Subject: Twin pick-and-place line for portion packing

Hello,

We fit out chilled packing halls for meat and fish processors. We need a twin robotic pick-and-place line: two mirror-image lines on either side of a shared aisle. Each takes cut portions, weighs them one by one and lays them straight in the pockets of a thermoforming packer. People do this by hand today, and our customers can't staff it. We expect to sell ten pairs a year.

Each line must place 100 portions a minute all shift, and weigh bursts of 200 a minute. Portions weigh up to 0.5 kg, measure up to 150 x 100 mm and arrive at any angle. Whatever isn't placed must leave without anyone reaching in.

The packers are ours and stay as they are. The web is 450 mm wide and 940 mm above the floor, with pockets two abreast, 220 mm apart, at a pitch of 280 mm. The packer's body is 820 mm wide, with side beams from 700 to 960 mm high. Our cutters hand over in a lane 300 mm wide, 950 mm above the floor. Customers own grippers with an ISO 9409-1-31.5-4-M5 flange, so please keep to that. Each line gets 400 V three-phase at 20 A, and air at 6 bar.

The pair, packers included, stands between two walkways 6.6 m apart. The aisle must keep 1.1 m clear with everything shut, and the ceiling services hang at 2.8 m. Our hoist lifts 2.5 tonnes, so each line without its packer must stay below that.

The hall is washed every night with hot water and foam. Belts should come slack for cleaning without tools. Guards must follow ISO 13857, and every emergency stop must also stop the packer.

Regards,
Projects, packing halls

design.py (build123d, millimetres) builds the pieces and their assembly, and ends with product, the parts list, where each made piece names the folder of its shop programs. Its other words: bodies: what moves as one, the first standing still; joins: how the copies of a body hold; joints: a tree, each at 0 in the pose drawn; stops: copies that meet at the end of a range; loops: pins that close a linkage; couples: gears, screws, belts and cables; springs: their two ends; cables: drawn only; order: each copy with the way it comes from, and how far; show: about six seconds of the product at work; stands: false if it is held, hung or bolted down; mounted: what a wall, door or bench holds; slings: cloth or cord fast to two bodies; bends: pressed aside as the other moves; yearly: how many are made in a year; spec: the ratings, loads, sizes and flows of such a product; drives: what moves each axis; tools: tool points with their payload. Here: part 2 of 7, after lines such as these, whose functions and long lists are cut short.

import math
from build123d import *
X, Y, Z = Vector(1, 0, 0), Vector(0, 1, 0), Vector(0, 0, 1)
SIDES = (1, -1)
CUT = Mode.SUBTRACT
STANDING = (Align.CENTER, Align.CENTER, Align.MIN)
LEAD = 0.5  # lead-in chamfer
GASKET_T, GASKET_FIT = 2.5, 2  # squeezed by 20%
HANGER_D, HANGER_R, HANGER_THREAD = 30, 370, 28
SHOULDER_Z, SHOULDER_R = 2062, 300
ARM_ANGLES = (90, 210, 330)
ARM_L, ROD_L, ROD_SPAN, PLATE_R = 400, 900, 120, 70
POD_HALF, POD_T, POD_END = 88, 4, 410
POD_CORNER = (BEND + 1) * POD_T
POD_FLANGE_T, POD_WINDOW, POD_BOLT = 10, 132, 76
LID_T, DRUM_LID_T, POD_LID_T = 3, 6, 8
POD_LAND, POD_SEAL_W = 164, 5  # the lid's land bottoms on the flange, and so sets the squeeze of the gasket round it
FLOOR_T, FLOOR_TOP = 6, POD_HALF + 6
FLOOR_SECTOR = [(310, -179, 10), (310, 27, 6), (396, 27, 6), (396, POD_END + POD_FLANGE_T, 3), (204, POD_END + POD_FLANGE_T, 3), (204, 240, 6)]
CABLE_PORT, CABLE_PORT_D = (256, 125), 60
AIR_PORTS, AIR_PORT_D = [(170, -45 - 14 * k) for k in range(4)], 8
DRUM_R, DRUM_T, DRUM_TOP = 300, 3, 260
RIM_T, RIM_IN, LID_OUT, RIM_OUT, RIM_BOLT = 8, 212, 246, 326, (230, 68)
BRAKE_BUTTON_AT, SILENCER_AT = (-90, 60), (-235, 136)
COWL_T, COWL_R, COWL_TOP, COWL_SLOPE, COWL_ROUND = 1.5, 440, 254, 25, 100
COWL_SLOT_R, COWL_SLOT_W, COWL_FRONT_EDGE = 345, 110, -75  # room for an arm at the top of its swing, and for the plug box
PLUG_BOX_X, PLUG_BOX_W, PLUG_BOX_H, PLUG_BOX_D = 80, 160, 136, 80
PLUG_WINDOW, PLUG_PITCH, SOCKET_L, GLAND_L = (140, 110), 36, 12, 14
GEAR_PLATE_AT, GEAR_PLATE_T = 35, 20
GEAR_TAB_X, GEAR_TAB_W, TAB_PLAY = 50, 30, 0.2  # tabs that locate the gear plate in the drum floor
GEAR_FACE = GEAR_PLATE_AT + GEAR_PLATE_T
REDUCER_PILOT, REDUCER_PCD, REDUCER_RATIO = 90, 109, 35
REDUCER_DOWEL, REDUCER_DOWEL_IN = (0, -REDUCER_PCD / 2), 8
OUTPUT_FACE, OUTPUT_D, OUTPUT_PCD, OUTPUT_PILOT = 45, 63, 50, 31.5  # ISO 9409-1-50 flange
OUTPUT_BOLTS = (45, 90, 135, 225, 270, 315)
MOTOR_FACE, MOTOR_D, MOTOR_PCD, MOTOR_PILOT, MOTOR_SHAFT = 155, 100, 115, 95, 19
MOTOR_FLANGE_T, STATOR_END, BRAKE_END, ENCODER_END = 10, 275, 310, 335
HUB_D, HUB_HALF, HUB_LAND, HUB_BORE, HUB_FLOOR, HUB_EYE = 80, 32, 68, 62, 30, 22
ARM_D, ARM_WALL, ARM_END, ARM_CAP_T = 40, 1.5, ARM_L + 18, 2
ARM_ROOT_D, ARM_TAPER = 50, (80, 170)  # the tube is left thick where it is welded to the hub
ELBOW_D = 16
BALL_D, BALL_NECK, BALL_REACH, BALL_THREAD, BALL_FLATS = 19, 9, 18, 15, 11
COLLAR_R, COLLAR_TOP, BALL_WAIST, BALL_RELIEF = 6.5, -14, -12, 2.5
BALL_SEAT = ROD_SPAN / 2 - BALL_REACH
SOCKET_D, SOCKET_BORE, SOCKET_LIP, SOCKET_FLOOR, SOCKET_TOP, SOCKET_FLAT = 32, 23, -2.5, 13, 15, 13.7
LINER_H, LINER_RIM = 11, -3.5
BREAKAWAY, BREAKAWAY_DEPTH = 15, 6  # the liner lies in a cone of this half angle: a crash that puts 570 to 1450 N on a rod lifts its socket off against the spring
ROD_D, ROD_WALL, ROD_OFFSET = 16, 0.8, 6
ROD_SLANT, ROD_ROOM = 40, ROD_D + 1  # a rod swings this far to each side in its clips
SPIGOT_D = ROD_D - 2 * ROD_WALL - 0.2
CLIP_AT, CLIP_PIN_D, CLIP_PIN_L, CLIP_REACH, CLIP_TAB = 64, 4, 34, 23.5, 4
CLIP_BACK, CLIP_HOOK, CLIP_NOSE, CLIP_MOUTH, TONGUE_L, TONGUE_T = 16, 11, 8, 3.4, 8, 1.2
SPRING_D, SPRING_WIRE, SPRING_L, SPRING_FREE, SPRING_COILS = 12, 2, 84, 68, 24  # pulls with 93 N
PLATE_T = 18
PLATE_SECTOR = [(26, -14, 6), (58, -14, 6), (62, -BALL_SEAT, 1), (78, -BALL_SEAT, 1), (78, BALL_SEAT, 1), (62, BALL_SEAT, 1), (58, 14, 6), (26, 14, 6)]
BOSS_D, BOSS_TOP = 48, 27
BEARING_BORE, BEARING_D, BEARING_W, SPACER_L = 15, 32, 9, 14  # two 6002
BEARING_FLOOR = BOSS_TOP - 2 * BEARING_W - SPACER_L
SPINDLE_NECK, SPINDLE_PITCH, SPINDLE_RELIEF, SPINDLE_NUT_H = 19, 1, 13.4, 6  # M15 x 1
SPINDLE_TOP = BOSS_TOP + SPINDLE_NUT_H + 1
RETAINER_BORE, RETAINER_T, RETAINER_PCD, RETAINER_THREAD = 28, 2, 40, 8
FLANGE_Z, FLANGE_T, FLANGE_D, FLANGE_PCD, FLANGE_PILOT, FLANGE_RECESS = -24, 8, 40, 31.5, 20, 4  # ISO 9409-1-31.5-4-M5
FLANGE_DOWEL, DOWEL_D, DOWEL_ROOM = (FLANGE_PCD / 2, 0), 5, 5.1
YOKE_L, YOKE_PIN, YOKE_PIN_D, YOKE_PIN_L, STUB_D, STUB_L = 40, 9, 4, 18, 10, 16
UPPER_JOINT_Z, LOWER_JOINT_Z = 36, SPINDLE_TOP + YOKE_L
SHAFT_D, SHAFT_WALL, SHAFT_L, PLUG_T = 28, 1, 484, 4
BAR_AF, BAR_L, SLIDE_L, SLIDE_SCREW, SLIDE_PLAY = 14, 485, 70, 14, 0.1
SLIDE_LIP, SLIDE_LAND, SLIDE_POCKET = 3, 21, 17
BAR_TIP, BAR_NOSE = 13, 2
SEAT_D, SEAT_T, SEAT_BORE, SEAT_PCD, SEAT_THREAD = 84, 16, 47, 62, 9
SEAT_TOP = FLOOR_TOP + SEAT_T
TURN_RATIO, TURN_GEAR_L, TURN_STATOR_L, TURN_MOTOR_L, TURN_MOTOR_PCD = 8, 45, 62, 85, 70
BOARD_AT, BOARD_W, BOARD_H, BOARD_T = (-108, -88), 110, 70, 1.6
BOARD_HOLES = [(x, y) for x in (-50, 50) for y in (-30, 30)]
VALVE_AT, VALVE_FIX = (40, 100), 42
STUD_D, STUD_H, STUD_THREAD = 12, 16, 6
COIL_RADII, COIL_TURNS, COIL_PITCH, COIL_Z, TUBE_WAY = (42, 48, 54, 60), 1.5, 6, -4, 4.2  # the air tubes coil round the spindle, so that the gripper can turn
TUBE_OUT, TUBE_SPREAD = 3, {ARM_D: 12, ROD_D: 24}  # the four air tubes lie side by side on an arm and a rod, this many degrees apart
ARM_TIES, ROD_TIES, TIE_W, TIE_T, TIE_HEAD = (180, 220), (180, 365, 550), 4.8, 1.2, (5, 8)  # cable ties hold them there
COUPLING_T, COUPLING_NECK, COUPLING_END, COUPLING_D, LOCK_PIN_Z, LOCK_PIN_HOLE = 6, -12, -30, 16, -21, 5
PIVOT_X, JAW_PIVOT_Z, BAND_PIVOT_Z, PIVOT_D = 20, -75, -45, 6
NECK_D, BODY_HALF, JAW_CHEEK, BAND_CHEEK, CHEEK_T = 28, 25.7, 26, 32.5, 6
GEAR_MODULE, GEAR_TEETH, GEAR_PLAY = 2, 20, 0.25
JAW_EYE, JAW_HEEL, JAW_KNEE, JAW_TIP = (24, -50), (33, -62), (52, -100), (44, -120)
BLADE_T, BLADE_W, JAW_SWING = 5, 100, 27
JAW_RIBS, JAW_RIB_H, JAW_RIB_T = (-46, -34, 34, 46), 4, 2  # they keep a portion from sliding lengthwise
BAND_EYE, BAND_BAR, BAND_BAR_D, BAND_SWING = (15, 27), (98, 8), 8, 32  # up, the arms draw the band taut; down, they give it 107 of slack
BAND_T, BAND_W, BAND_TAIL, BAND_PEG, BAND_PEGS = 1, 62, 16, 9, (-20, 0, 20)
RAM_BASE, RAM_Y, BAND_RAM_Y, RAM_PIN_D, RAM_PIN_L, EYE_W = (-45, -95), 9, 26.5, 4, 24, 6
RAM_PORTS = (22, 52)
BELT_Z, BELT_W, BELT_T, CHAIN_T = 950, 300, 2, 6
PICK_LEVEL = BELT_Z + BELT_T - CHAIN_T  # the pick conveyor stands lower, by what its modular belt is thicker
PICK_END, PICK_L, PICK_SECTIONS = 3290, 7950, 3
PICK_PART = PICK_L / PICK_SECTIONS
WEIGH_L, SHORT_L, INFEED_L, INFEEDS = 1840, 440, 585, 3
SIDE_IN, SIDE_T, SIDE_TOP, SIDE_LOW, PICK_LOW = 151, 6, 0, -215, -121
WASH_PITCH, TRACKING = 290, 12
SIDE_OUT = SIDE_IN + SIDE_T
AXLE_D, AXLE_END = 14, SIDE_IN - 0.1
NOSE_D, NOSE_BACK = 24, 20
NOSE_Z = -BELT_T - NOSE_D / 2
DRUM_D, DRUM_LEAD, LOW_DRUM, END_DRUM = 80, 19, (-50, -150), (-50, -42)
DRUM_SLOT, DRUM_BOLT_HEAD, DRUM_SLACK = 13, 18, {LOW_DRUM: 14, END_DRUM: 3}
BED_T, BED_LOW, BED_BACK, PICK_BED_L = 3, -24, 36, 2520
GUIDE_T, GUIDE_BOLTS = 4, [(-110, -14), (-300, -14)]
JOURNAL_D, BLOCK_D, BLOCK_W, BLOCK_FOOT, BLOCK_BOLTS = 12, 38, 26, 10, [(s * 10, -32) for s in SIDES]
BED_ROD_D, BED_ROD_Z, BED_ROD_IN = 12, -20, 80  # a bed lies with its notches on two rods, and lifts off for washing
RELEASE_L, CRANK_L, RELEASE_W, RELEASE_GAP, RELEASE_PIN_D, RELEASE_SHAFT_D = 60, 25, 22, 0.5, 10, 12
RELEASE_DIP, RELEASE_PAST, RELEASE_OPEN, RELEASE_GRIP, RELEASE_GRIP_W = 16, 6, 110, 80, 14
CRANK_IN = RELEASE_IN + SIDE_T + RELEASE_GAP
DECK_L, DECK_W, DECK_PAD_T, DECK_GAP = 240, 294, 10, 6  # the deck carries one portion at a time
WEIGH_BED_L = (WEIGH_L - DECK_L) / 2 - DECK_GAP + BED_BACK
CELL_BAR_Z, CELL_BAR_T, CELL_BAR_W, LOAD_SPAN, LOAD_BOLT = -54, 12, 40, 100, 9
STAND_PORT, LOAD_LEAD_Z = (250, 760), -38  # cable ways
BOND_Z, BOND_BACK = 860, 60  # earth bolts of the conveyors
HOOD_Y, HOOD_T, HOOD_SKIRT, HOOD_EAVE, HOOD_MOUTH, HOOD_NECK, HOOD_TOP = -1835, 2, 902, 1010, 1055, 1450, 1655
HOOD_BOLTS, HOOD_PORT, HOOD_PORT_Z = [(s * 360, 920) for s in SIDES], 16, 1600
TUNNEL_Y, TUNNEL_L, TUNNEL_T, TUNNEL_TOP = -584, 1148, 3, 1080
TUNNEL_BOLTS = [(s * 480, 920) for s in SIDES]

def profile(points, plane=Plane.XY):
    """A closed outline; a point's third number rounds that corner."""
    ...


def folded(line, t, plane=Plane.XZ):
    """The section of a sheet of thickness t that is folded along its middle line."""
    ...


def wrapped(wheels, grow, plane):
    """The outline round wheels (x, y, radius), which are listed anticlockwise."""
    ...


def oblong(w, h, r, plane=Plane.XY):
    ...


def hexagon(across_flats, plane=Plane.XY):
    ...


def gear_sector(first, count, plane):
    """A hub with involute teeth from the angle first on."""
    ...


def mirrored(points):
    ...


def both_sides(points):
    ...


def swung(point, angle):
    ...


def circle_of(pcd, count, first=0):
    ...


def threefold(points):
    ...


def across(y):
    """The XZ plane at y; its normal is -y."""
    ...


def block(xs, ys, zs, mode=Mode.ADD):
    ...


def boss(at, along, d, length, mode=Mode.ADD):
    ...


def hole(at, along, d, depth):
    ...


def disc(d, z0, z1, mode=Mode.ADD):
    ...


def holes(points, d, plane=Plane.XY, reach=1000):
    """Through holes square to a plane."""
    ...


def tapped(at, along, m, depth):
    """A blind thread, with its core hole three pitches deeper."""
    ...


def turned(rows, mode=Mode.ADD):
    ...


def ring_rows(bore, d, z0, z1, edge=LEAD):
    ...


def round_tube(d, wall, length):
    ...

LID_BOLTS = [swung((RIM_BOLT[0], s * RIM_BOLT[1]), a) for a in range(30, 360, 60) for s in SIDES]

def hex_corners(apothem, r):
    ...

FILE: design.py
def make_drum_floor():
    with BuildPart() as p:
        extrude(profile(threefold(FLOOR_SECTOR)), FLOOR_T)
        holes([(0, 0)], SEAT_BORE + 5)
        holes(threefold([CABLE_PORT]), CABLE_PORT_D)
        holes([swung(port, ARM_ANGLES[0]) for port in AIR_PORTS], AIR_PORT_D)
        holes([BRAKE_BUTTON_AT], 16)
        with PolarLocations(SHOULDER_R, 3, ARM_ANGLES[0]), Locations(*both_sides([(GEAR_TAB_X, GEAR_PLATE_AT + GEAR_PLATE_T / 2)])):
            Box(GEAR_TAB_W + TAB_PLAY, GEAR_PLATE_T + TAB_PLAY, FLOOR_T, align=STANDING, mode=CUT)
    return p.part


def drum_wall(window):
    middle = DRUM_R - DRUM_T / 2
    line = [swung((middle, 0), 150), *[c[:2] for c in hex_corners(middle, 0)[3:]], swung((middle, 0), 330)]
    with BuildPart() as p:
        extrude(folded(line, DRUM_T, Plane.XY), (DRUM_TOP - FLOOR_TOP) / 2, both=True)
        if window:
            extrude(oblong(*PLUG_WINDOW, 8, Plane((PLUG_BOX_X, 0, 0), X, -Y)), DRUM_R, mode=CUT)
    return p.part


def make_front_drum_wall():
    return drum_wall(True)


def make_rear_drum_wall():
    return drum_wall(False)


def cowl_panel(opening=None):
    """One of six rolled gores that meet corner to corner round the drum; x points outward."""
    root, mitre = DRUM_R + COWL_T / 10, math.tan(math.radians(30))
    knee = COWL_TOP - (COWL_R - root) * math.tan(math.radians(COWL_SLOPE))
    with BuildPart() as form:
        extrude(profile([(root, FLOOR_TOP), (COWL_R, FLOOR_TOP), (COWL_R, knee, COWL_ROUND), (root, COWL_TOP)], Plane.XZ), COWL_R, both=True)
        extrude(profile([(0.1, 0), *[(2 * COWL_R + 0.1, s * 2 * COWL_R * mitre) for s in SIDES]]), DRUM_TOP, mode=Mode.INTERSECT)
        if opening:
            extrude(profile(opening), DRUM_TOP, mode=CUT)
    skin = [f for f in form.faces() if abs(f.normal_at().Y) < 1e-6 and (f.normal_at().Z > 0.1 or f.center().X > COWL_R - 1)]
    with BuildPart() as p:
        thicken(skin, COWL_T)
    return p.part


def make_cowl_panel():
    return cowl_panel()


def make_arm_cowl_panel():
    half = COWL_SLOT_W / 2
    return cowl_panel([(COWL_SLOT_R, -half), (2 * COWL_R, -half), (2 * COWL_R, half), (COWL_SLOT_R, half)])


def make_front_cowl_panel():
    return cowl_panel([(0, COWL_FRONT_EDGE), (2 * COWL_R, COWL_FRONT_EDGE), (2 * COWL_R, COWL_R), (0, COWL_R)])


def make_drum_rim():
    corner = RIM_OUT * math.tan(math.radians(30))
    sector = [(RIM_OUT, -corner, 20), (RIM_OUT, -102, 20), (HANGER_R + 28, -24, 20), (HANGER_R + 28, 24, 20), (RIM_OUT, 102, 20), (RIM_OUT, corner, 20)]
    with BuildPart() as p:
        extrude(profile(threefold(sector)), RIM_T)
        extrude(profile(hex_corners(RIM_IN, 20)), RIM_T, mode=CUT)
        holes(threefold([(HANGER_R, 0)]), 17.5)
        holes(LID_BOLTS, 6)
        holes([SILENCER_AT], 12)
    return p.part


def make_drum_gasket():
    with BuildPart() as p:
        extrude(profile(hex_corners(LID_OUT, 20)), GASKET_T)
        extrude(profile(hex_corners(RIM_IN, 20)), GASKET_T, mode=CUT)
        holes(LID_BOLTS, 6.6)
    return p.part


def make_drum_lid():
    with BuildPart() as p:
        extrude(profile(hex_corners(LID_OUT, 20)), DRUM_LID_T)
        holes(LID_BOLTS, 6.6)
    return p.part


def make_turn_seat():
    r = SEAT_BORE / 2
    with BuildPart() as p:
        turned([(r + LEAD, 0), (SEAT_D / 2, 0), (SEAT_D / 2, SEAT_T - LEAD), (SEAT_D / 2 - LEAD, SEAT_T), (r + LEAD, SEAT_T), (r, SEAT_T - LEAD), (r, LEAD)])
        for x, y in circle_of(SEAT_PCD, 4):
            tapped((x, y, SEAT_T), -Z, 4, SEAT_THREAD)
    return p.part


def make_board_stud():
    with BuildPart() as p:
        turned(ring_rows(0, STUD_D, 0, STUD_H))
        tapped((0, 0, STUD_H), -Z, 3, STUD_THREAD)
    return p.part


# ---------------------------------------------------------------- shoulder: z along its axis, x outward, y down

POD_FACE = [(-POD_HALF, -POD_HALF), (POD_HALF, -POD_HALF), (POD_HALF, POD_HALF, POD_CORNER), (-POD_HALF, POD_HALF, POD_CORNER)]
POD_BOLTS = [(a * POD_BOLT, b * POD_BOLT) for a in SIDES for b in SIDES]
REDUCER_BOLTS = circle_of(REDUCER_PCD, 8, 22.5)
MOTOR_BOLTS = circle_of(MOTOR_PCD, 4, 45)
HUB_BOLTS = [swung((OUTPUT_PCD / 2, 0), a) for a in OUTPUT_BOLTS]
HUB_DOWEL = (-OUTPUT_PCD / 2, 0)


def make_pod():
    m = POD_HALF - POD_T / 2
    with BuildPart() as p:
        extrude(folded([(-m, -POD_HALF), (-m, m), (m, m), (m, -POD_HALF)], POD_T, Plane.XY), POD_END - GEAR_FACE)
    return p.part


def make_gear_plate():
    with BuildPart() as p:
        extrude(profile(POD_FACE), GEAR_PLATE_T)
        with Locations(*both_sides([(GEAR_TAB_X, -POD_HALF)])):
            Box(GEAR_TAB_W, 2 * FLOOR_T, GEAR_PLATE_T, align=STANDING)
        holes([(0, 0)], REDUCER_PILOT)  # H7, for the reducer's pilot and the lip seal
        chamfer([e for e in p.edges().filter_by(GeomType.CIRCLE) if abs(e.radius - REDUCER_PILOT / 2) < 0.01], LEAD)
        holes(REDUCER_BOLTS, 5.5)
        hole((*REDUCER_DOWEL, GEAR_PLATE_T), -Z, DOWEL_ROOM, REDUCER_DOWEL_IN)
    return p.part


def pod_plate(t, bolt_d, window):
    with BuildPart() as p:
        extrude(profile(POD_FACE), t)
        if window:
            extrude(oblong(POD_WINDOW, POD_WINDOW, 20), t, mode=CUT)
        holes(POD_BOLTS, bolt_d)
    return p.part


def make_pod_flange():
    return pod_plate(POD_FLANGE_T, 6, True)


def make_pod_gasket():
    inside = 2 * (POD_HALF - POD_SEAL_W)
    with BuildPart() as p:
        extrude(profile(POD_FACE), GASKET_T)
        extrude(oblong(inside, inside, 6), GASKET_T, mode=CUT)
    return p.part


def make_pod_lid():
    with BuildPart() as p:
        extrude(oblong(POD_LAND, POD_LAND, 5), GASKET_FIT)
        extrude(profile(POD_FACE, Plane.XY.offset(GASKET_FIT)), POD_LID_T - GASKET_FIT)
        holes(POD_BOLTS, 6.6)
    return p.part


def make_reducer_case():
    with BuildPart() as p:
        turned(ring_rows(0, REDUCER_PILOT - 0.03, OUTPUT_FACE + 2, GEAR_FACE + 2))
        disc(118, GEAR_FACE, GEAR_FACE + 10)
        disc(94, GEAR_FACE + 10, MOTOR_FACE - 22)
        extrude(oblong(MOTOR_D, MOTOR_D, 8, Plane.XY.offset(MOTOR_FACE)), -22)
        turned([(47.2, GEAR_FACE), (49.9, GEAR_FACE), (49.9, GEAR_FACE + 1.5), (47.2, GEAR_FACE + 1.5)], CUT)  # O-ring groove
        disc(OUTPUT_D + 0.1, OUTPUT_FACE, MOTOR_FACE - 25.9, CUT)
        disc(78.1, GEAR_FACE + 3.9, GEAR_FACE + 34.1, CUT)  # taper roller pair
        disc(40.1, OUTPUT_FACE, MOTOR_FACE, CUT)
        disc(52.1, MOTOR_FACE - 20.1, MOTOR_FACE - 9.9, CUT)  # input bearing
        disc(MOTOR_PILOT, MOTOR_FACE - 3.5, MOTOR_FACE, CUT)
        holes(REDUCER_BOLTS, 5, Plane.XY.offset(GEAR_FACE), 10)
        hole((*REDUCER_DOWEL, GEAR_FACE), Z, DOWEL_D, REDUCER_DOWEL_IN)
        holes(MOTOR_BOLTS, 6, Plane.XY.offset(MOTOR_FACE), 14)
    return p.part


def make_reducer_output():
    with BuildPart() as p:
        disc(OUTPUT_D, OUTPUT_FACE, MOTOR_FACE - 26)
        disc(78, GEAR_FACE + 4, GEAR_FACE + 34)
        disc(OUTPUT_PILOT, OUTPUT_FACE, OUTPUT_FACE + 6, CUT)
        disc(16.1, MOTOR_FACE - 52, MOTOR_FACE, CUT)
        holes(HUB_BOLTS, 6, Plane.XY.offset(OUTPUT_FACE), 12)
        hole((*HUB_DOWEL, OUTPUT_FACE), Z, 6.02, 7)
    return p.part


def make_reducer_sun():
    with BuildPart() as p:
        disc(16, MOTOR_FACE - 50, MOTOR_FACE - 25)
        disc(40, MOTOR_FACE - 25.5, MOTOR_FACE - 4)
        disc(52, MOTOR_FACE - 20, MOTOR_FACE - 10)
        disc(MOTOR_SHAFT, MOTOR_FACE - 24, MOTOR_FACE, CUT)
        block((0, 12.3), (-3, 3), (MOTOR_FACE - 24, MOTOR_FACE), CUT)  # keyway
    return p.part


def make_servo_stator():
    with BuildPart() as p:
        turned(ring_rows(0, MOTOR_PILOT - 0.03, MOTOR_FACE - 3, MOTOR_FACE + 2))
        extrude(oblong(MOTOR_D, MOTOR_D, 8, Plane.XY.offset(MOTOR_FACE)), MOTOR_FLANGE_T)
        disc(MOTOR_D - 2, MOTOR_FACE + MOTOR_FLANGE_T, STATOR_END)
        disc(25.1, MOTOR_FACE - 3, STATOR_END, CUT)
        disc(53, MOTOR_FACE + 17.9, STATOR_END - 11.9, CUT)
        holes(MOTOR_BOLTS, 6.6)
    return p.part


def make_servo_rotor():
    with BuildPart() as p:
        turned(ring_rows(0, MOTOR_SHAFT, MOTOR_FACE - 23, ENCODER_END - 10))
        block((0, 12), (-3, 3), (MOTOR_FACE - 22, MOTOR_FACE - 6))  # key
        disc(25, MOTOR_FACE - 2, STATOR_END - 1)
        disc(52, MOTOR_FACE + 18, STATOR_END - 12)
    return p.part


POWER_SOCKET, ENCODER_SOCKET = (-44, -44), (-22, -57)  # angled sockets that face the pod's lid


def make_servo_brake():
    with BuildPart() as p:
        disc(MOTOR_D - 2, STATOR_END, BRAKE_END)
        boss((0, 0, BRAKE_END - 14), Vector(*POWER_SOCKET), 18, 60)
        boss((*POWER_SOCKET, STATOR_END + 2), Z, 23, 31)
        disc(MOTOR_SHAFT + 0.2, STATOR_END, BRAKE_END, CUT)
    return p.part


def make_servo_encoder():
    with BuildPart() as p:
        turned(ring_rows(0, 80, BRAKE_END, ENCODER_END, 2))
        boss((0, 0, ENCODER_END - 11), Vector(*ENCODER_SOCKET), 10, 60)
        boss((*ENCODER_SOCKET, BRAKE_END + 2), Z, 14, 21)
        disc(MOTOR_SHAFT + 0.2, BRAKE_END, ENCODER_END - 9, CUT)
    return p.part


def lip_seal(bore, d, width):
    with BuildPart() as p:
        turned([(bore / 2, 0), (d / 2, 0), (d / 2, width), (d / 2 - 2, width), (d / 2 - 2, 2), (bore / 2 + 2, 2), (bore / 2 + 1, width - 2), (bore / 2, width - 2)])
    return p.part


def make_shoulder_seal():
    return lip_seal(HUB_LAND, REDUCER_PILOT, 8)


def make_flange_ring():
    with BuildPart() as p:
        Torus(48.5, 1)
    return p.part


def make_arm_hub():
    r, land, bore, pilot = HUB_D / 2, HUB_LAND / 2, HUB_BORE / 2, OUTPUT_PILOT / 2 - 0.02
    with BuildPart() as p:
        turned([(bore, LEAD - HUB_HALF), (bore + LEAD, -HUB_HALF), (r - LEAD, -HUB_HALF), (r, LEAD - HUB_HALF), (r, HUB_HALF - LEAD), (r - LEAD, HUB_HALF), (land, HUB_HALF),
                (land, OUTPUT_FACE - 2), (land - 1, OUTPUT_FACE), (pilot, OUTPUT_FACE), (pilot, OUTPUT_FACE + 4 - LEAD), (pilot - LEAD, OUTPUT_FACE + 4),
                (HUB_EYE / 2, OUTPUT_FACE + 4), (HUB_EYE / 2, HUB_FLOOR), (bore, HUB_FLOOR)])
        holes(HUB_BOLTS, 6.6)
        holes([HUB_DOWEL], 6)
    return p.part


def make_hub_cap():
    with BuildPart() as p:
        turned(ring_rows(0, HUB_BORE + 0.3, 0, 8))
        disc(HUB_BORE - 4, 2, 8, CUT)
    return p.part


def arm_rows(root):
    bore, (thick, thin) = ARM_D / 2 - ARM_WALL, ARM_TAPER
    return [(bore, root), (ARM_ROOT_D / 2, root), (ARM_ROOT_D / 2, thick), (ARM_D / 2, thin), (ARM_D / 2, ARM_END), (bore, ARM_END)]


def make_arm_tube():
    with BuildPart() as p:
        turned(arm_rows(0))
        holes([(0, 0)], HUB_D, Plane.XZ)  # coped to the hub
        holes([(0, ARM_L)], ELBOW_D + 0.1, Plane.XZ)
    return p.part


def make_arm_cap():
    with BuildPart() as p:
        disc(ARM_D, 0, ARM_CAP_T)
    return p.part


def make_elbow_pin():
    with BuildPart() as p:
        turned(ring_rows(0, ELBOW_D, -BALL_SEAT, BALL_SEAT))
        for s in SIDES:
            tapped((0, 0, s * BALL_SEAT), Z * -s, 8, BALL_THREAD + 2)
    return p.part


# ---------------------------------------------------------------- rods: origin at a ball's centre, x along the rod, z outward


def make_ball_stud():
    r, neck, relief, tip = BALL_D / 2, BALL_NECK / 2, -BALL_REACH - BALL_RELIEF, -BALL_REACH - BALL_THREAD
    root = (neck, -math.sqrt(r**2 - neck**2))
    with BuildPart() as p:
        with BuildSketch(Plane.XZ) as half:
            with BuildLine():
                ThreePointArc((0, r), (r, 0), root)
                Polyline(root, (neck, BALL_WAIST), (COLLAR_R, COLLAR_TOP), (COLLAR_R, -BALL_REACH), (3.1, -BALL_REACH), (3.1, relief), (4, relief), (4, tip + 1), (3, tip), (0, tip), (0, r))
            make_face()
            fillet(half.vertices().sort_by_distance((*root, 0))[0], 1)
        revolve(axis=Axis.Z)
        for s in SIDES:
            block((s * BALL_FLATS / 2, s * r), (-r, r), (-BALL_REACH, BALL_WAIST), CUT)  # spanner flats
    return p.part


def breakaway_cone(*heights):
    return [(SOCKET_BORE / 2 - z * math.tan(math.radians(BREAKAWAY)), z) for z in heights]


def make_socket():
    r, (floor, mouth) = SOCKET_D / 2, breakaway_cone(BREAKAWAY_DEPTH, SOCKET_LIP)
    with BuildPart() as p:
        turned([mouth, (r - LEAD, SOCKET_LIP), (r, SOCKET_LIP + LEAD), (r, SOCKET_TOP - LEAD), (r - LEAD, SOCKET_TOP), (0, SOCKET_TOP), (0, SOCKET_FLOOR), (floor[0], SOCKET_FLOOR), floor])
        with BuildSketch(Plane((SOCKET_FLAT, 0, ROD_OFFSET), Y, X)):  # a flat, with a spigot that centres the rod
            Rectangle(SOCKET_D, SOCKET_D)
            Circle(SPIGOT_D / 2, mode=CUT)
        extrude(amount=r, mode=CUT)
    return p.part


def make_socket_liner():
    cup = BALL_D / 2 + 0.04
    with BuildPart() as p:
        turned([(cup, 0), (cup, LINER_RIM + LEAD), (cup + LEAD, LINER_RIM), (SOCKET_BORE / 2, LINER_RIM), *breakaway_cone(0, LINER_H), (3.5, LINER_H), (3.5, 0)])
        Sphere(cup, arc_size1=0, align=STANDING, mode=CUT)
    return p.part


def make_rod():
    with BuildPart() as p:
        boss((SOCKET_FLAT, 0, 0), X, ROD_D, ROD_L - 2 * SOCKET_FLAT)
        hole((0, 0, 0), X, ROD_D - 2 * ROD_WALL, ROD_L)
        holes([(CLIP_AT, 0), (ROD_L - CLIP_AT, 0)], CLIP_PIN_D + 0.1, Plane.XZ)
    return p.part


def make_clip_pin():
    return round_tube(CLIP_PIN_D, 0, CLIP_PIN_L)


def make_spring_clip():
    inside, outside, half, lip = ROD_D / 2 + 2, CLIP_PIN_L / 2 - 0.5, 5, CLIP_MOUTH / 2
    root, tongue = half - TONGUE_L, -CLIP_PIN_D / 2 - 1.6
    heel = [(CLIP_BACK, -7), (CLIP_BACK, -19), (half, -19), (half, -16)]
    mouth = [(root, tongue), (half - 2.5, tongue), (half, -lip), (CLIP_NOSE, -lip - 1), (CLIP_NOSE, lip + 1), (half, lip), (0, lip), (-CLIP_PIN_D / 2, 0), (root, tongue + 1)]
    with BuildPart() as p:
        disc(SPRING_D - 2, -CLIP_REACH, -16)
        turned(ring_rows(0, SPRING_D - 2 * SPRING_WIRE, -CLIP_REACH - 7, -17, 1))
        block((-CLIP_TAB / 2, CLIP_TAB / 2), (-outside, outside), (-2 * CLIP_REACH, 0), Mode.INTERSECT)
        holes([(0, 0.1 - CLIP_REACH)], 3, Plane.YZ)  # eye for the spring's hook
        extrude(profile(both_sides([(inside, -12, 4), (inside, CLIP_HOOK), (outside, CLIP_HOOK), (outside, -19, 6)]), Plane.YZ.offset(-CLIP_BACK)), CLIP_BACK + CLIP_NOSE)
        for s in SIDES:
            extrude(profile(heel if s > 0 else mirrored(heel), Plane.XZ), CLIP_PIN_L, both=True, mode=CUT)
            block((s * half, s * CLIP_BACK), (-inside, inside), (-19, 0), CUT)  # room for the rod to swing
            hole((0, 0, 0), (-Z).rotate(Axis.Y, s * (90 - ROD_SLANT)), ROD_ROOM, CLIP_REACH)
        holes([(0, 0)], CLIP_PIN_D + 0.1, Plane.XZ)
        extrude(profile(mouth, Plane.XZ), CLIP_PIN_L, both=True, mode=CUT)  # a stiff hook takes the spring's pull; a thin tongue snaps over the pin, and then lies clear of it
        block((root, CLIP_NOSE), (-outside, outside), (tongue - TONGUE_T - 1, tongue - TONGUE_T), CUT)
    return p.part


def make_rod_spring():
    with BuildPart() as p:
        disc(SPRING_D, 0, SPRING_L)
        disc(SPRING_D - 2 * SPRING_WIRE, 0, SPRING_L, CUT)
    return p.part


def tubes_on(d):
    """Where the air tubes lie round an arm or a rod of this diameter."""
    return [swung((0, d / 2 + TUBE_OUT), (k - 1.5) * TUBE_SPREAD[d]) for k in range(len(AIR_PORTS))]


def cable_tie(d):
    bundle, (head, wide) = [(0, 0, d / 2)] + [(*tube, TUBE_WAY / 2) for tube in tubes_on(d)], TIE_HEAD
    with BuildPart() as p:
        extrude(wrapped(bundle, TIE_T, Plane.XY), TIE_W / 2, both=True)
        block((-head / 2, head / 2), (-d / 2 - head, -d / 2 - TIE_T / 2), (-wide / 2, wide / 2))
        extrude(wrapped(bundle, 0, Plane.XY), TIE_W, both=True, mode=CUT)
    return p.part


def make_arm_tie():
    return cable_tie(ARM_D)


def make_rod_tie():
    return cable_tie(ROD_D)


# ---------------------------------------------------------------- moving plate and tool turn

RETAINER_BOLTS = circle_of(RETAINER_PCD, 3, ARM_ANGLES[0])
FLANGE_BOLTS = circle_of(FLANGE_PCD, 4, 45)
PLATE_SEATS = [(Vector(PLATE_R, s * BALL_SEAT).rotate(Axis.Z, a), (Y * -s).rotate(Axis.Z, a)) for a in ARM_ANGLES for s in SIDES]


def make_moving_plate():
    r = BEARING_D / 2
    with BuildPart() as p:
        extrude(profile(threefold(PLATE_SECTOR)), PLATE_T / 2, both=True)
        disc(BOSS_D, 0, BOSS_TOP)
        holes([(0, 0)], RETAINER_BORE)
        turned([(0, BEARING_FLOOR), (r, BEARING_FLOOR), (r, BOSS_TOP - LEAD), (r + LEAD, BOSS_TOP), (0, BOSS_TOP)], CUT)  # H7
        holes([(0, y) for y in COIL_RADII], TUBE_WAY)
        for x, y in RETAINER_BOLTS:
            tapped((x, y, BOSS_TOP), -Z, 3, RETAINER_THREAD)
        for at, along in PLATE_SEATS:
            tapped(at, along, 8, BALL_THREAD + 2)
    return p.part


def make_bearing_retainer():
    with BuildPart() as p:
        disc(BOSS_D, 0, RETAINER_T)
        holes([(0, 0)], RETAINER_BORE)
        holes(RETAINER_BOLTS, 3.4)
    return p.part


def make_bearing_outer():
    with BuildPart() as p:  # stainless, sealed on both sides
        turned(ring_rows(20.8, BEARING_D, 0, BEARING_W, 0.3))
    return p.part


def make_bearing_inner():
    with BuildPart() as p:
        disc(20.4, 0, BEARING_W)
        disc(BEARING_BORE, 0, BEARING_W, CUT)
    return p.part


def spacer(bore, d):
    with BuildPart() as p:
        turned(ring_rows(bore, d, 0, SPACER_L, 0.3))
    return p.part


def make_outer_spacer():
    return spacer(RETAINER_BORE, BEARING_D - 0.1)


def make_inner_spacer():
    return spacer(BEARING_BORE + 0.1, SPINDLE_NECK)  # lapped 0.03 shorter than the outer one, so that the nut preloads the bearings


def make_spindle_nut():
    with BuildPart() as p:
        turned([(BEARING_BORE / 2, 0), (10, 0), (12.5, 1.5), (12.5, SPINDLE_NUT_H), (BEARING_BORE / 2, SPINDLE_NUT_H)])
        with PolarLocations(12.5, 4):
            Box(4, 4, SPINDLE_NUT_H, align=STANDING, mode=CUT)
    return p.part


def stub_rows(root):
    """A shaft end that goes into a universal joint, from its root up."""
    r, end = STUB_D / 2 - 0.015, root + STUB_L
    return [(r, end - LEAD), (r - LEAD, end), (0, end)]


def cross_hole(z):
    holes([(0, z)], YOKE_PIN_D, Plane.YZ)


def spindle_rows():
    r, neck, seat, pilot, back = FLANGE_D / 2, SPINDLE_NECK / 2, BEARING_BORE / 2, FLANGE_PILOT / 2, FLANGE_Z + FLANGE_T
    stub = stub_rows(SPINDLE_TOP)
    return [(0, FLANGE_Z + FLANGE_RECESS), (pilot, FLANGE_Z + FLANGE_RECESS), (pilot, FLANGE_Z + LEAD), (pilot + LEAD, FLANGE_Z), (r - LEAD, FLANGE_Z), (r, FLANGE_Z + LEAD), (r, back - LEAD),
            (r - LEAD, back), (neck, back), (neck, BEARING_FLOOR), (seat, BEARING_FLOOR), (seat, SPINDLE_TOP - 1), (seat - 1, SPINDLE_TOP), (stub[0][0], SPINDLE_TOP), *stub]


def make_tool_spindle():
    with BuildPart() as p:
        turned(spindle_rows())
        turned(ring_rows(SPINDLE_RELIEF, SPINDLE_NECK, BOSS_TOP - 1, BOSS_TOP + 1), CUT)  # relief of the nut's thread
        cross_hole(SPINDLE_TOP + YOKE_PIN)
        holes(FLANGE_BOLTS, 5)
        holes([FLANGE_DOWEL], DOWEL_D)  # H7
    return p.part


def make_shaft_plug():
    r, bore, stub = SHAFT_D / 2, SHAFT_D / 2 - SHAFT_WALL - 0.1, stub_rows(0)
    with BuildPart() as p:
        turned([(0, -2 * PLUG_T), (bore - LEAD, -2 * PLUG_T), (bore, LEAD - 2 * PLUG_T), (bore, -PLUG_T), (r, -PLUG_T), (r, -LEAD), (r - LEAD, 0), (stub[0][0], 0), *stub])
        cross_hole(YOKE_PIN)
    return p.part


def make_shaft_tube():
    with BuildPart() as p:
        disc(SHAFT_D, 0, SHAFT_L)
        disc(SHAFT_D - 2 * SHAFT_WALL, 0, SHAFT_L, CUT)
        holes([(0, SHAFT_L - SLIDE_SCREW)], 3.2, Plane.XZ)
    return p.part


def make_slide_bush():
    r, seat = SHAFT_D / 2, SHAFT_D / 2 - SHAFT_WALL - 0.17
    with BuildPart() as p:
        turned([(0, -SLIDE_L), (seat - 1, -SLIDE_L), (seat, 1 - SLIDE_L), (seat, 0), (r, 0), (r, SLIDE_LIP - 1), (r - 1, SLIDE_LIP), (0, SLIDE_LIP)])
        extrude(hexagon(BAR_AF + SLIDE_PLAY), SLIDE_L, both=True, mode=CUT)
        disc(SLIDE_POCKET, SLIDE_LAND - SLIDE_L, SLIDE_LIP - SLIDE_LAND, CUT)
        holes([(0, -SLIDE_SCREW)], 3, Plane.XZ)
    return p.part


def make_slide_bar():
    stub, tip = stub_rows(0), BAR_TIP / 2
    with BuildPart() as p:
        extrude(hexagon(BAR_AF), -BAR_L)
        turned([(tip, -BAR_L), (tip + BAR_NOSE, -BAR_L), (tip + BAR_NOSE, BAR_NOSE - BAR_L)], CUT)
        turned([(0, 0), (stub[0][0], 0), *stub])
        cross_hole(YOKE_PIN)
    return p.part


def make_joint_yoke():
    with BuildPart() as p:
        extrude(profile([(-5, 22), (-5, -5, 4.9), (5, -5, 4.9), (5, 22)], Plane.YZ), 16, both=True)
        block((-12, 12), (-6, 6), (-6, 18), CUT)
        turned(ring_rows(0, 19, 19, YOKE_L))
        disc(STUB_D, YOKE_L - STUB_L - 1, YOKE_L, CUT)
        holes([(0, 0)], 6.06, Plane.YZ)
        cross_hole(YOKE_L - YOKE_PIN)
    return p.part


def make_joint_cross():
    with BuildPart() as p:
        Box(10, 10, 10)
        for way in (X, Y):
            boss(way * -11.95, way, 8, 23.9)
            boss(way * -16, way, 6, 32)
    return p.part


def make_turn_gear_case():
    with BuildPart() as p:
        turned(ring_rows(0, SEAT_BORE - 0.03, -6, 2))
        disc(72, 0, 5)
        disc(50, 5, TURN_GEAR_L - 12)
        extrude(profile([swung(q, a) for a in range(45, 360, 90) for q in ((19, -19), (41, -7, 3), (41, 7, 3))], Plane.XY.offset(TURN_GEAR_L)), -12)
        disc(20.1, -6, TURN_GEAR_L, CUT)
        disc(38.1, 3.9, 22.1, CUT)
        disc(30.1, 29.9, 37.1, CUT)
        holes(circle_of(SEAT_PCD, 4), 4.5, reach=5)
        holes(circle_of(TURN_MOTOR_PCD, 4, 45), 4, Plane.XY.offset(TURN_GEAR_L), 12)
    return p.part


def make_turn_gear_output():
    root = UPPER_JOINT_Z + YOKE_L - SEAT_TOP
    with BuildPart() as p:
        turned(ring_rows(0, STUB_D - 0.03, root - STUB_L, 0))
        disc(20, root, 4)
        disc(38, 4, 22)
        disc(8.1, 10, 22, CUT)
        cross_hole(root - YOKE_PIN)
    return p.part


def make_turn_gear_sun():
    with BuildPart() as p:
        disc(8, 11, 23)
        disc(20, 22.5, TURN_GEAR_L - 2)
        disc(30, 30, 37)
        disc(11, TURN_GEAR_L - 20, TURN_GEAR_L, CUT)
        block((0, 7.3), (-2, 2), (TURN_GEAR_L - 20, TURN_GEAR_L), CUT)
    return p.part


def make_turn_stator():
    with BuildPart() as p:
        extrude(oblong(60, 60, 4), 5)
        turned(ring_rows(0, 58, 4, TURN_STATOR_L, 1))
        boss((0, 0, 45), -Y, 16, 42)  # power socket
        disc(11.1, 0, TURN_STATOR_L, CUT)
        disc(31, 9.9, 58.1, CUT)
        holes(circle_of(TURN_MOTOR_PCD, 4, 45), 4.5)
    return p.part


def make_turn_encoder():
    with BuildPart() as p:
        turned(ring_rows(0, 54, TURN_STATOR_L, TURN_MOTOR_L, 1))
        boss((0, 0, 72), -Y, 16, 42)  # socket
        disc(11.2, TURN_STATOR_L, TURN_MOTOR_L - 8, CUT)
    return p.part


def make_turn_rotor():
    with BuildPart() as p:
        turned(ring_rows(0, 11, -19, TURN_MOTOR_L - 10))
        block((0, 7), (-2, 2), (-18, -4))
        disc(30, 10, 58)
    return p.part


def make_turn_seal():
    return lip_seal(20, SEAT_BORE, 7)


def make_measuring_board():
    with BuildPart() as p:
        Box(BOARD_W, BOARD_H, BOARD_T, align=STANDING)
        holes(BOARD_HOLES, 3.2)
    return p.part


def make_valve_block():
    with BuildPart() as p:
        extrude(oblong(2 * VALVE_FIX + 12, 40, 3), BOARD_T)
        block((-32, 32), (-20, 20), (BOARD_T, 48))
        for x in (-16, 16):
            block((x - 9, x + 9), (-20, 20), (48, 70))
        holes([(s * VALVE_FIX, 0) for s in SIDES], 3.4)
    return p.part


PLUG_COLUMNS = [PLUG_PITCH * (k - 1.5) for k in (1, 0, 3, 2)]  # of the three shoulders and the turn
MOTOR_SOCKETS = [(x, PLUG_PITCH * (k % 2), -SOCKET_L) for k, x in enumerate(PLUG_COLUMNS)]  # M23
SMALL_SOCKETS = [(x, PLUG_PITCH - y, z) for x, y, z in MOTOR_SOCKETS] + [(x, -PLUG_PITCH, -SOCKET_L) for x in PLUG_COLUMNS[1:3]]  # M12 for the encoders and the bus, then air
MOTOR_GLANDS = [(x, PLUG_BOX_H / 2 + GLAND_L, 50) for x in PLUG_COLUMNS]  # M20
SMALL_GLANDS = [(-PLUG_BOX_W / 2 - GLAND_L, PLUG_PITCH * k, z) for z in (34, 66) for k in (1, 0, -1)]  # M12

def make_plug_box():
    with BuildPart() as p:
        extrude(oblong(PLUG_BOX_W, PLUG_BOX_H, 6), PLUG_BOX_D)
        extrude(oblong(PLUG_BOX_W - 4, PLUG_BOX_H - 4, 4, Plane.XY.offset(2)), PLUG_BOX_D - 4, mode=CUT)
        for tips, along, d, length in ((MOTOR_SOCKETS, Z, 26, SOCKET_L), (SMALL_SOCKETS, Z, 15, SOCKET_L), (MOTOR_GLANDS, -Y, 26, GLAND_L), (SMALL_GLANDS, X, 17, GLAND_L)):
            for tip in tips:
                boss(tip, along, d, length)
    return p.part


# ---------------------------------------------------------------- gripper: x is the way it opens, y along its pivots


def make_tool_coupling():
    r, pilot, spigot = FLANGE_D / 2, FLANGE_PILOT / 2 - 0.02, COUPLING_D / 2 - 0.05
    with BuildPart() as p:
        turned([(0, COUPLING_END), (spigot - 1, COUPLING_END), (spigot, COUPLING_END + 1), (spigot, COUPLING_NECK), (10.5, COUPLING_NECK), (10.5, -COUPLING_T),
                (r - LEAD, -COUPLING_T), (r, LEAD - COUPLING_T), (r, 0), (pilot, 0), (pilot, 3 - LEAD), (pilot - LEAD, 3), (0, 3)])
        holes(FLANGE_BOLTS, 5.5)
        holes([FLANGE_DOWEL], DOWEL_ROOM)  # the pilot centres it; the dowel only clocks it
        holes([(0, LOCK_PIN_Z)], LOCK_PIN_HOLE, Plane.YZ)
    return p.part


def make_lock_pin():
    with BuildPart() as p:
        turned([(0, -18), (2, -18), (2.48, -17.5), (2.48, -16.5), (2.9, -15.3), (2.48, -14.1), (2.48, 14), (5, 14), (5, 16), (3, 18), (5, 22), (0, 22)])
    return p.part


def clevis(x, y, z):
    """Clears the room for a cylinder's eye, and the hole for its pin."""
    hole((x, y - EYE_W / 2 - 0.3, z), Y, 14, EYE_W + 0.6)
    holes([(x, z)], RAM_PIN_D, Plane.XZ)


def make_gripper_body():
    x, z = RAM_BASE
    low, top, out = JAW_PIVOT_Z - 8, COUPLING_NECK - 0.3, -COIL_RADII[-1] - 5
    guide = [(-12, -26), (-19, -18), (-19, -11), (out, COIL_Z - 4, 2), (out, COIL_Z + 4, 2), (-22, COIL_Z + 4, 2), (-22, -7), (-12, -7)]
    with BuildPart() as p:
        extrude(profile(both_sides([(PIVOT_X + 8, low, 3), (PIVOT_X + 8, BAND_PIVOT_Z + 7, 6)]), Plane.XZ), BODY_HALF, both=True)
        extrude(oblong(24, 32, 6, Plane((0, 0, (JAW_PIVOT_Z + BAND_PIVOT_Z) / 2), X, -Y)), BODY_HALF, both=True, mode=CUT)
        extrude(oblong(38, 16, 5, Plane((0, 0, (JAW_PIVOT_Z + BAND_PIVOT_Z) / 2), Y, X)), 2 * PIVOT_X, both=True, mode=CUT)
        disc(NECK_D, BAND_PIVOT_Z + 5, top)
        r = COUPLING_D / 2 + 0.05
        turned([(0, COUPLING_END - 1), (r, COUPLING_END - 1), (r, top - LEAD), (r + LEAD, top), (0, top)], CUT)
        holes([(0, LOCK_PIN_Z)], LOCK_PIN_HOLE, Plane.YZ)
        extrude(profile(guide, Plane.YZ), 4, both=True)  # an arm that holds the end of the coil of tubes
        holes([(-y, COIL_Z) for y in COIL_RADII], TUBE_WAY, Plane.YZ)
        for s in SIDES:
            lug = [(-PIVOT_X - 5, low + 12), (x - 6, low + 10, 6), (x - 6, z - 6, 5.5), (x + 6, z - 6, 5.5), (x + 6, low + 1, 2), (-PIVOT_X - 5, low + 1)]
            extrude(profile(lug if s > 0 else mirrored(lug), across(s * RAM_Y)), RAM_PIN_L / 2, both=True)
            clevis(s * x, s * RAM_Y, z)
        holes([(s * PIVOT_X, h) for s in SIDES for h in (JAW_PIVOT_Z, BAND_PIVOT_Z)], PIVOT_D, Plane.XZ)
    return p.part


def geared_cheeks(inside, first, lever):
    """Two cheeks with teeth half a pitch apart, so that the piece meshes with its own copy."""
    for s in SIDES:
        plane = across(s * (inside + CHEEK_T / 2))
        extrude(gear_sector(first + (s < 0) * 180 / GEAR_TEETH, 5, plane), CHEEK_T / 2, both=True)
        for x, z, r in lever:
            extrude(wrapped([(0, 0, 10), (x, z, r)], 0, plane), CHEEK_T / 2, both=True)


def make_jaw():
    r = BLADE_T / 2
    with BuildPart() as p:
        for a, b in ((JAW_HEEL, JAW_KNEE), (JAW_KNEE, JAW_TIP)):
            extrude(wrapped([(*a, r), (*b, r)], 0, Plane.XZ), BLADE_W / 2, both=True)
        with BuildSketch(Plane.YZ):
            with Locations((0, JAW_KNEE[1] + 6)), GridLocations(11, 1, 8, 1):
                SlotOverall(38, 5, rotation=90)
        extrude(amount=2 * JAW_KNEE[0], mode=CUT)
        for y in JAW_RIBS:
            for end in (JAW_HEEL, JAW_TIP):
                extrude(wrapped([(*end, r - LEAD), (JAW_KNEE[0] - JAW_RIB_H, JAW_KNEE[1], r)], 0, across(y)), JAW_RIB_T / 2, both=True)
        geared_cheeks(JAW_CHEEK, 153, [(*JAW_HEEL, 5)])
        boss((JAW_HEEL[0], -JAW_CHEEK, JAW_HEEL[1]), Y, 9, 2 * JAW_CHEEK)
        extrude(wrapped([(*JAW_EYE, 5.5), (*JAW_HEEL, 5)], 0, across(RAM_Y)), RAM_PIN_L / 2, both=True)
        clevis(JAW_EYE[0], RAM_Y, JAW_EYE[1])
        holes([(0, 0)], PIVOT_D + 0.1, Plane.XZ)
    return p.part


def make_band_arm():
    (x, z), (eye_x, eye_z), r = BAND_BAR, BAND_EYE, BAND_BAR_D / 2
    with BuildPart() as p:
        geared_cheeks(BAND_CHEEK, 157, [(x, z, r + 1), (eye_x, eye_z, 5)])
        extrude(wrapped([(x - BAND_TAIL, z, r), (x, z, r)], 0, Plane.XZ), BAND_CHEEK + CHEEK_T, both=True)
        for y in BAND_PEGS:  # the band is buttoned over these
            boss((x - BAND_PEG, y, z), Z, 4, r + BAND_T)
            with Locations((x - BAND_PEG, y, z + r + BAND_T)):
                Cone(2.6, 1.5, 2, align=STANDING)
        for s in SIDES:
            extrude(wrapped([(eye_x, eye_z, 5.5), (eye_x + 9, eye_z + 3, 4)], 0, across(s * BAND_RAM_Y)), RAM_PIN_L / 2, both=True)
            clevis(eye_x, s * BAND_RAM_Y, eye_z)
        holes([(0, 0)], PIVOT_D + 0.1, Plane.XZ)
    return p.part


def make_gripper_band():
    bar_x, bar_z = PIVOT_X + BAND_BAR[0], BAND_PIVOT_Z + BAND_BAR[1]
    wheels = both_sides([(PIVOT_X + x, JAW_PIVOT_Z + z, BLADE_T / 2) for x, z in (JAW_TIP, JAW_KNEE)] + [(bar_x, bar_z, BAND_BAR_D / 2)])
    with BuildPart() as p:
        extrude(wrapped(wheels, BAND_T, Plane.XZ), BAND_W / 2, both=True)
        extrude(wrapped(wheels, 0, Plane.XZ), BAND_W / 2, both=True, mode=CUT)
        block((BAND_TAIL - bar_x, bar_x - BAND_TAIL), (-BAND_W, BAND_W), (bar_z, 0), CUT)
        holes([(s * (bar_x - BAND_PEG), y) for s in SIDES for y in BAND_PEGS], 4, Plane.XY.offset(bar_z), 10)
    return p.part


def ram_eye(toward):
    extrude(wrapped([(0, 0, 4.5), (0, toward * 7, 3)], 0, Plane.XZ), EYE_W / 2, both=True)
    holes([(0, 0)], RAM_PIN_D + 0.06, Plane.XZ)


def make_cylinder_barrel():
    with BuildPart() as p:
        disc(12, 8, 58)
        ram_eye(1)
        for z in RAM_PORTS:
            boss((0, 0, z), X, 5, 9)
        disc(10, 20, 54, CUT)
        disc(4.06, 54, 58, CUT)
    return p.part


def make_cylinder_rod():
    with BuildPart() as p:
        disc(4, -42, -6)
        disc(9.94, -49, -41)
        ram_eye(-1)
    return p.part


# ---------------------------------------------------------------- conveyors


def belt(length, t=BELT_T):
    tail = (NOSE_BACK - length, NOSE_Z, NOSE_D / 2)
    wheels = [tail, (*END_DRUM, DRUM_D / 2)] if length == PICK_L else [tail, (*LOW_DRUM, DRUM_D / 2), (-NOSE_BACK, NOSE_Z, NOSE_D / 2)]
    with BuildPart() as p:
        extrude(wrapped(wheels, t, Plane.YZ), BELT_W / 2, both=True)
        extrude(wrapped(wheels, 0, Plane.YZ), BELT_W / 2, both=True, mode=CUT)
        if length != WEIGH_L:  # ribbed carrying face
            with BuildSketch(Plane.XZ):
                with Locations((0, t - BELT_T)), GridLocations(20, 1, 14, 1):
                    Polygon((0, -0.8), (9, 0.4), (-9, 0.4), align=None)
            extrude(amount=length, mode=CUT)
    return p.part


def make_pick_belt():
    return belt(PICK_L, CHAIN_T)  # its hinged modules are drawn as one band


def make_weigh_belt():
    return belt(WEIGH_L)


def make_short_belt():
    return belt(SHORT_L)


def make_infeed_belt():
    return belt(INFEED_L)


def take_up_slot(drum):
    y, z = drum
    extrude(wrapped([(y - DRUM_SLACK[drum], z, DRUM_SLOT / 2), (0, z, DRUM_SLOT / 2)], 0, Plane.YZ), SIDE_T, both=True, mode=CUT)  # open, so that the drum slides in with its lead


def tracking_slot(length):
    extrude(wrapped([(NOSE_BACK - length + k * TRACKING / 4, NOSE_Z, 4.5) for k in (-1, 3)], 0, Plane.YZ), SIDE_T, both=True, mode=CUT)


def toggle(angle):
    """From the tail roller to the release shaft, and the arm's angle to that line, with the knee so far above centre."""
    along, high = swung((CRANK_L, 0), angle)
    return along + math.sqrt(RELEASE_L**2 - high**2), math.degrees(math.asin(high / RELEASE_L))


TOGGLE_SPAN, TOGGLE_SLANT = toggle(-RELEASE_PAST)


def down_the_slot(length, way_down):
    y, z = swung((way_down, 0), -RELEASE_DIP)
    return NOSE_BACK - length + y, NOSE_Z + z


def conveyor_side(length):
    ledge, tail, heel, chord = NOSE_Z - 7, 3 - length, -190, -48
    nose = [(-3, SIDE_LOW, 10), (-3, ledge - 2, 3), (-NOSE_BACK - 9, ledge - 2, 3), (-NOSE_BACK - 9, SIDE_TOP, 3)]
    seat = [(tail, SIDE_TOP, 8)] if length == WEIGH_L else [(tail + 9, SIDE_TOP, 3), (tail + 9, NOSE_Z), (tail, NOSE_Z)]
    lower_chord = lambda y: -42 + (SIDE_LOW + 70) * (y - tail) / (heel - tail)
    count = math.ceil(length / 500)
    struts = [heel + (tail + 110 - heel) * k / count for k in range(count + 1)]
    windows = [[(a - 10, chord, 8), (b + 10, chord, 8), (b + 10, lower_chord(b + 10), 8), (a - 10, lower_chord(a - 10), 8)] for a, b in zip(struts, struts[1:]) if lower_chord(b) < chord - 20]
    windows += [[(y, z, 8) for y, z in ((-25, -70), (-60, -70), (-60, chord), (heel + 10, chord), (heel + 10, SIDE_LOW + 30), (-110, SIDE_LOW + 30), (-110, -118), (-25, -118))]]
    with BuildPart() as p:
        extrude(profile(nose + seat + [(tail, -70, 10), (heel, SIDE_LOW, 10)], Plane.YZ), SIDE_T / 2, both=True)
        for window in windows:
            extrude(profile(window, Plane.YZ), SIDE_T, both=True, mode=CUT)
        take_up_slot(LOW_DRUM)
        holes([(y - NOSE_BACK, z + NOSE_Z) for y, z in BLOCK_BOLTS] + GUIDE_BOLTS * (length == INFEED_L), 6, Plane.YZ)
        if length == WEIGH_L:
            tracking_slot(length)
            block((-SIDE_T / 2, SIDE_T / 2), [s * 2 * CELL_BAR_W - length / 2 - LOAD_SPAN for s in SIDES], (CELL_BAR_Z - 2 * CELL_BAR_T, SIDE_TOP))  # a land for the load cell's bar
            holes([(-length / 2 - LOAD_SPAN, LOAD_LEAD_Z)], 8, Plane.YZ)
        else:
            slot = [(*down_the_slot(length, end), AXLE_D / 2 + 0.15) for end in (-2 * NOSE_BACK, TOGGLE_SPAN - toggle(RELEASE_OPEN)[0] - 0.15)]
            extrude(wrapped(slot, 0, Plane.YZ), SIDE_T, both=True, mode=CUT)
            holes([down_the_slot(length, TOGGLE_SPAN)], RELEASE_SHAFT_D + 0.3, Plane.YZ)
    return p.part


def make_weigh_side():
    return conveyor_side(WEIGH_L)


def make_short_side():
    return conveyor_side(SHORT_L)


def make_infeed_side():
    return conveyor_side(INFEED_L)


def make_pick_side():
    with BuildPart() as p:
        block((-SIDE_T / 2, SIDE_T / 2), (-PICK_PART, 0), (PICK_LOW, SIDE_TOP))
        with BuildSketch(Plane.YZ):  # wash-out slots
            with Locations((-PICK_PART / 2, -66)), GridLocations(WASH_PITCH, 1, 8, 1):
                SlotOverall(170, 44)
        extrude(amount=SIDE_T, both=True, mode=CUT)
        take_up_slot(END_DRUM)
        tracking_slot(PICK_PART)
        holes([(BOND_BACK - PICK_PART, BOND_Z - PICK_LEVEL)], 6, Plane.YZ)
        holes([(TUNNEL_Y + y - PICK_END + PICK_PART, z - PICK_LEVEL) for y, z in TUNNEL_BOLTS], 6, Plane.YZ)
        holes([((HOOD_Y + y - PICK_END) % -PICK_PART, z - PICK_LEVEL) for y, z in HOOD_BOLTS], 6, Plane.YZ)
    return p.part


def bed(width, length, notches=()):
    x, z = (width - BED_T) / 2, -BELT_T - BED_T / 2
    with BuildPart() as p:
        extrude(folded(both_sides([(x, BED_LOW), (x, z)]), BED_T), length / 2, both=True)
        for y in notches:
            block((-width, width), [y + s * (BED_ROD_D / 2 + LEAD) for s in SIDES], (BED_LOW, BED_ROD_Z + BED_ROD_D / 2), CUT)
    return p.part


def bed_rods(length):
    return [s * (length / 2 - BED_ROD_IN) for s in SIDES]


def loose_bed(length):
    return bed(2 * (SIDE_IN - LEAD), length - 2 * BED_BACK, bed_rods(length))


def make_pick_bed():
    return bed(2 * SIDE_IN, PICK_BED_L)


def make_weigh_bed():
    return loose_bed(WEIGH_BED_L)


def make_infeed_bed():
    return loose_bed(INFEED_L)


def make_short_bed():
    return loose_bed(SHORT_L)


def make_weigh_deck():
    return bed(DECK_W, DECK_L)


def make_return_bar():
    return round_tube(NOSE_D, 0, 2 * SIDE_IN)


def make_bed_rod():
    return round_tube(BED_ROD_D, 0, 2 * SIDE_IN)


def make_nose_roller():
    r, journal, end = NOSE_D / 2, JOURNAL_D / 2, SIDE_OUT + BLOCK_W - 6
    half = [(r, BELT_W / 2 - LEAD), (r - LEAD, BELT_W / 2), (journal, BELT_W / 2), (journal, end - 1), (journal - 1, end), (0, end)]
    with BuildPart() as p:
        turned(half + [(x, -z) for x, z in reversed(half)])
    return p.part


def make_bearing_block():
    r, y = BLOCK_D / 2, BLOCK_BOLTS[0][1]
    with BuildPart() as p:
        turned(ring_rows(0, BLOCK_D, 0, BLOCK_W, 2))
        extrude(profile(both_sides([(r - 1, y - 9, 6), (r - 1, 0)])), BLOCK_FOOT)
        disc(JOURNAL_D + 4, 0, BLOCK_W - 3, CUT)
        disc(22.1, 3.9, 18.1, CUT)
        holes(BLOCK_BOLTS, 6.6)
    return p.part


def make_block_insert():
    with BuildPart() as p:
        disc(22, 4, 18)
        holes([(0, 0)], JOURNAL_D)
    return p.part


def make_release_arm():
    r, low = RELEASE_W / 2, RELEASE_SHAFT_D / 2
    over_shaft = Plane(Vector(TOGGLE_SPAN, 0).rotate(Axis.Z, -TOGGLE_SLANT), X.rotate(Axis.Z, RELEASE_DIP - TOGGLE_SLANT), Z)
    grip = [(-CRANK_L - r, low), (RELEASE_GRIP, low, 6), (RELEASE_GRIP, low + RELEASE_GRIP_W, 6), (-CRANK_L - r, low + RELEASE_GRIP_W, 6)]
    with BuildPart() as p:
        extrude(wrapped([(0, 0, r), (RELEASE_L, 0, r)], 0, Plane.XY), SIDE_T / 2, both=True)
        extrude(profile(grip, over_shaft), SIDE_T / 2, both=True)
        holes([(0, 0)], 9)
        holes([(RELEASE_L, 0)], 8)
    return p.part


def make_release_crank():
    with BuildPart() as p:
        extrude(wrapped([(-CRANK_L, 0, RELEASE_W / 2), (0, 0, RELEASE_W / 2)], 0, Plane.XY), SIDE_T)
        holes([(0, 0)], RELEASE_SHAFT_D + 0.2)
        holes([(-CRANK_L, 0)], RELEASE_PIN_D + 0.2)
    return p.part


def make_release_shaft():
    return round_tube(RELEASE_SHAFT_D, 0, 2 * (CRANK_IN + SIDE_T))
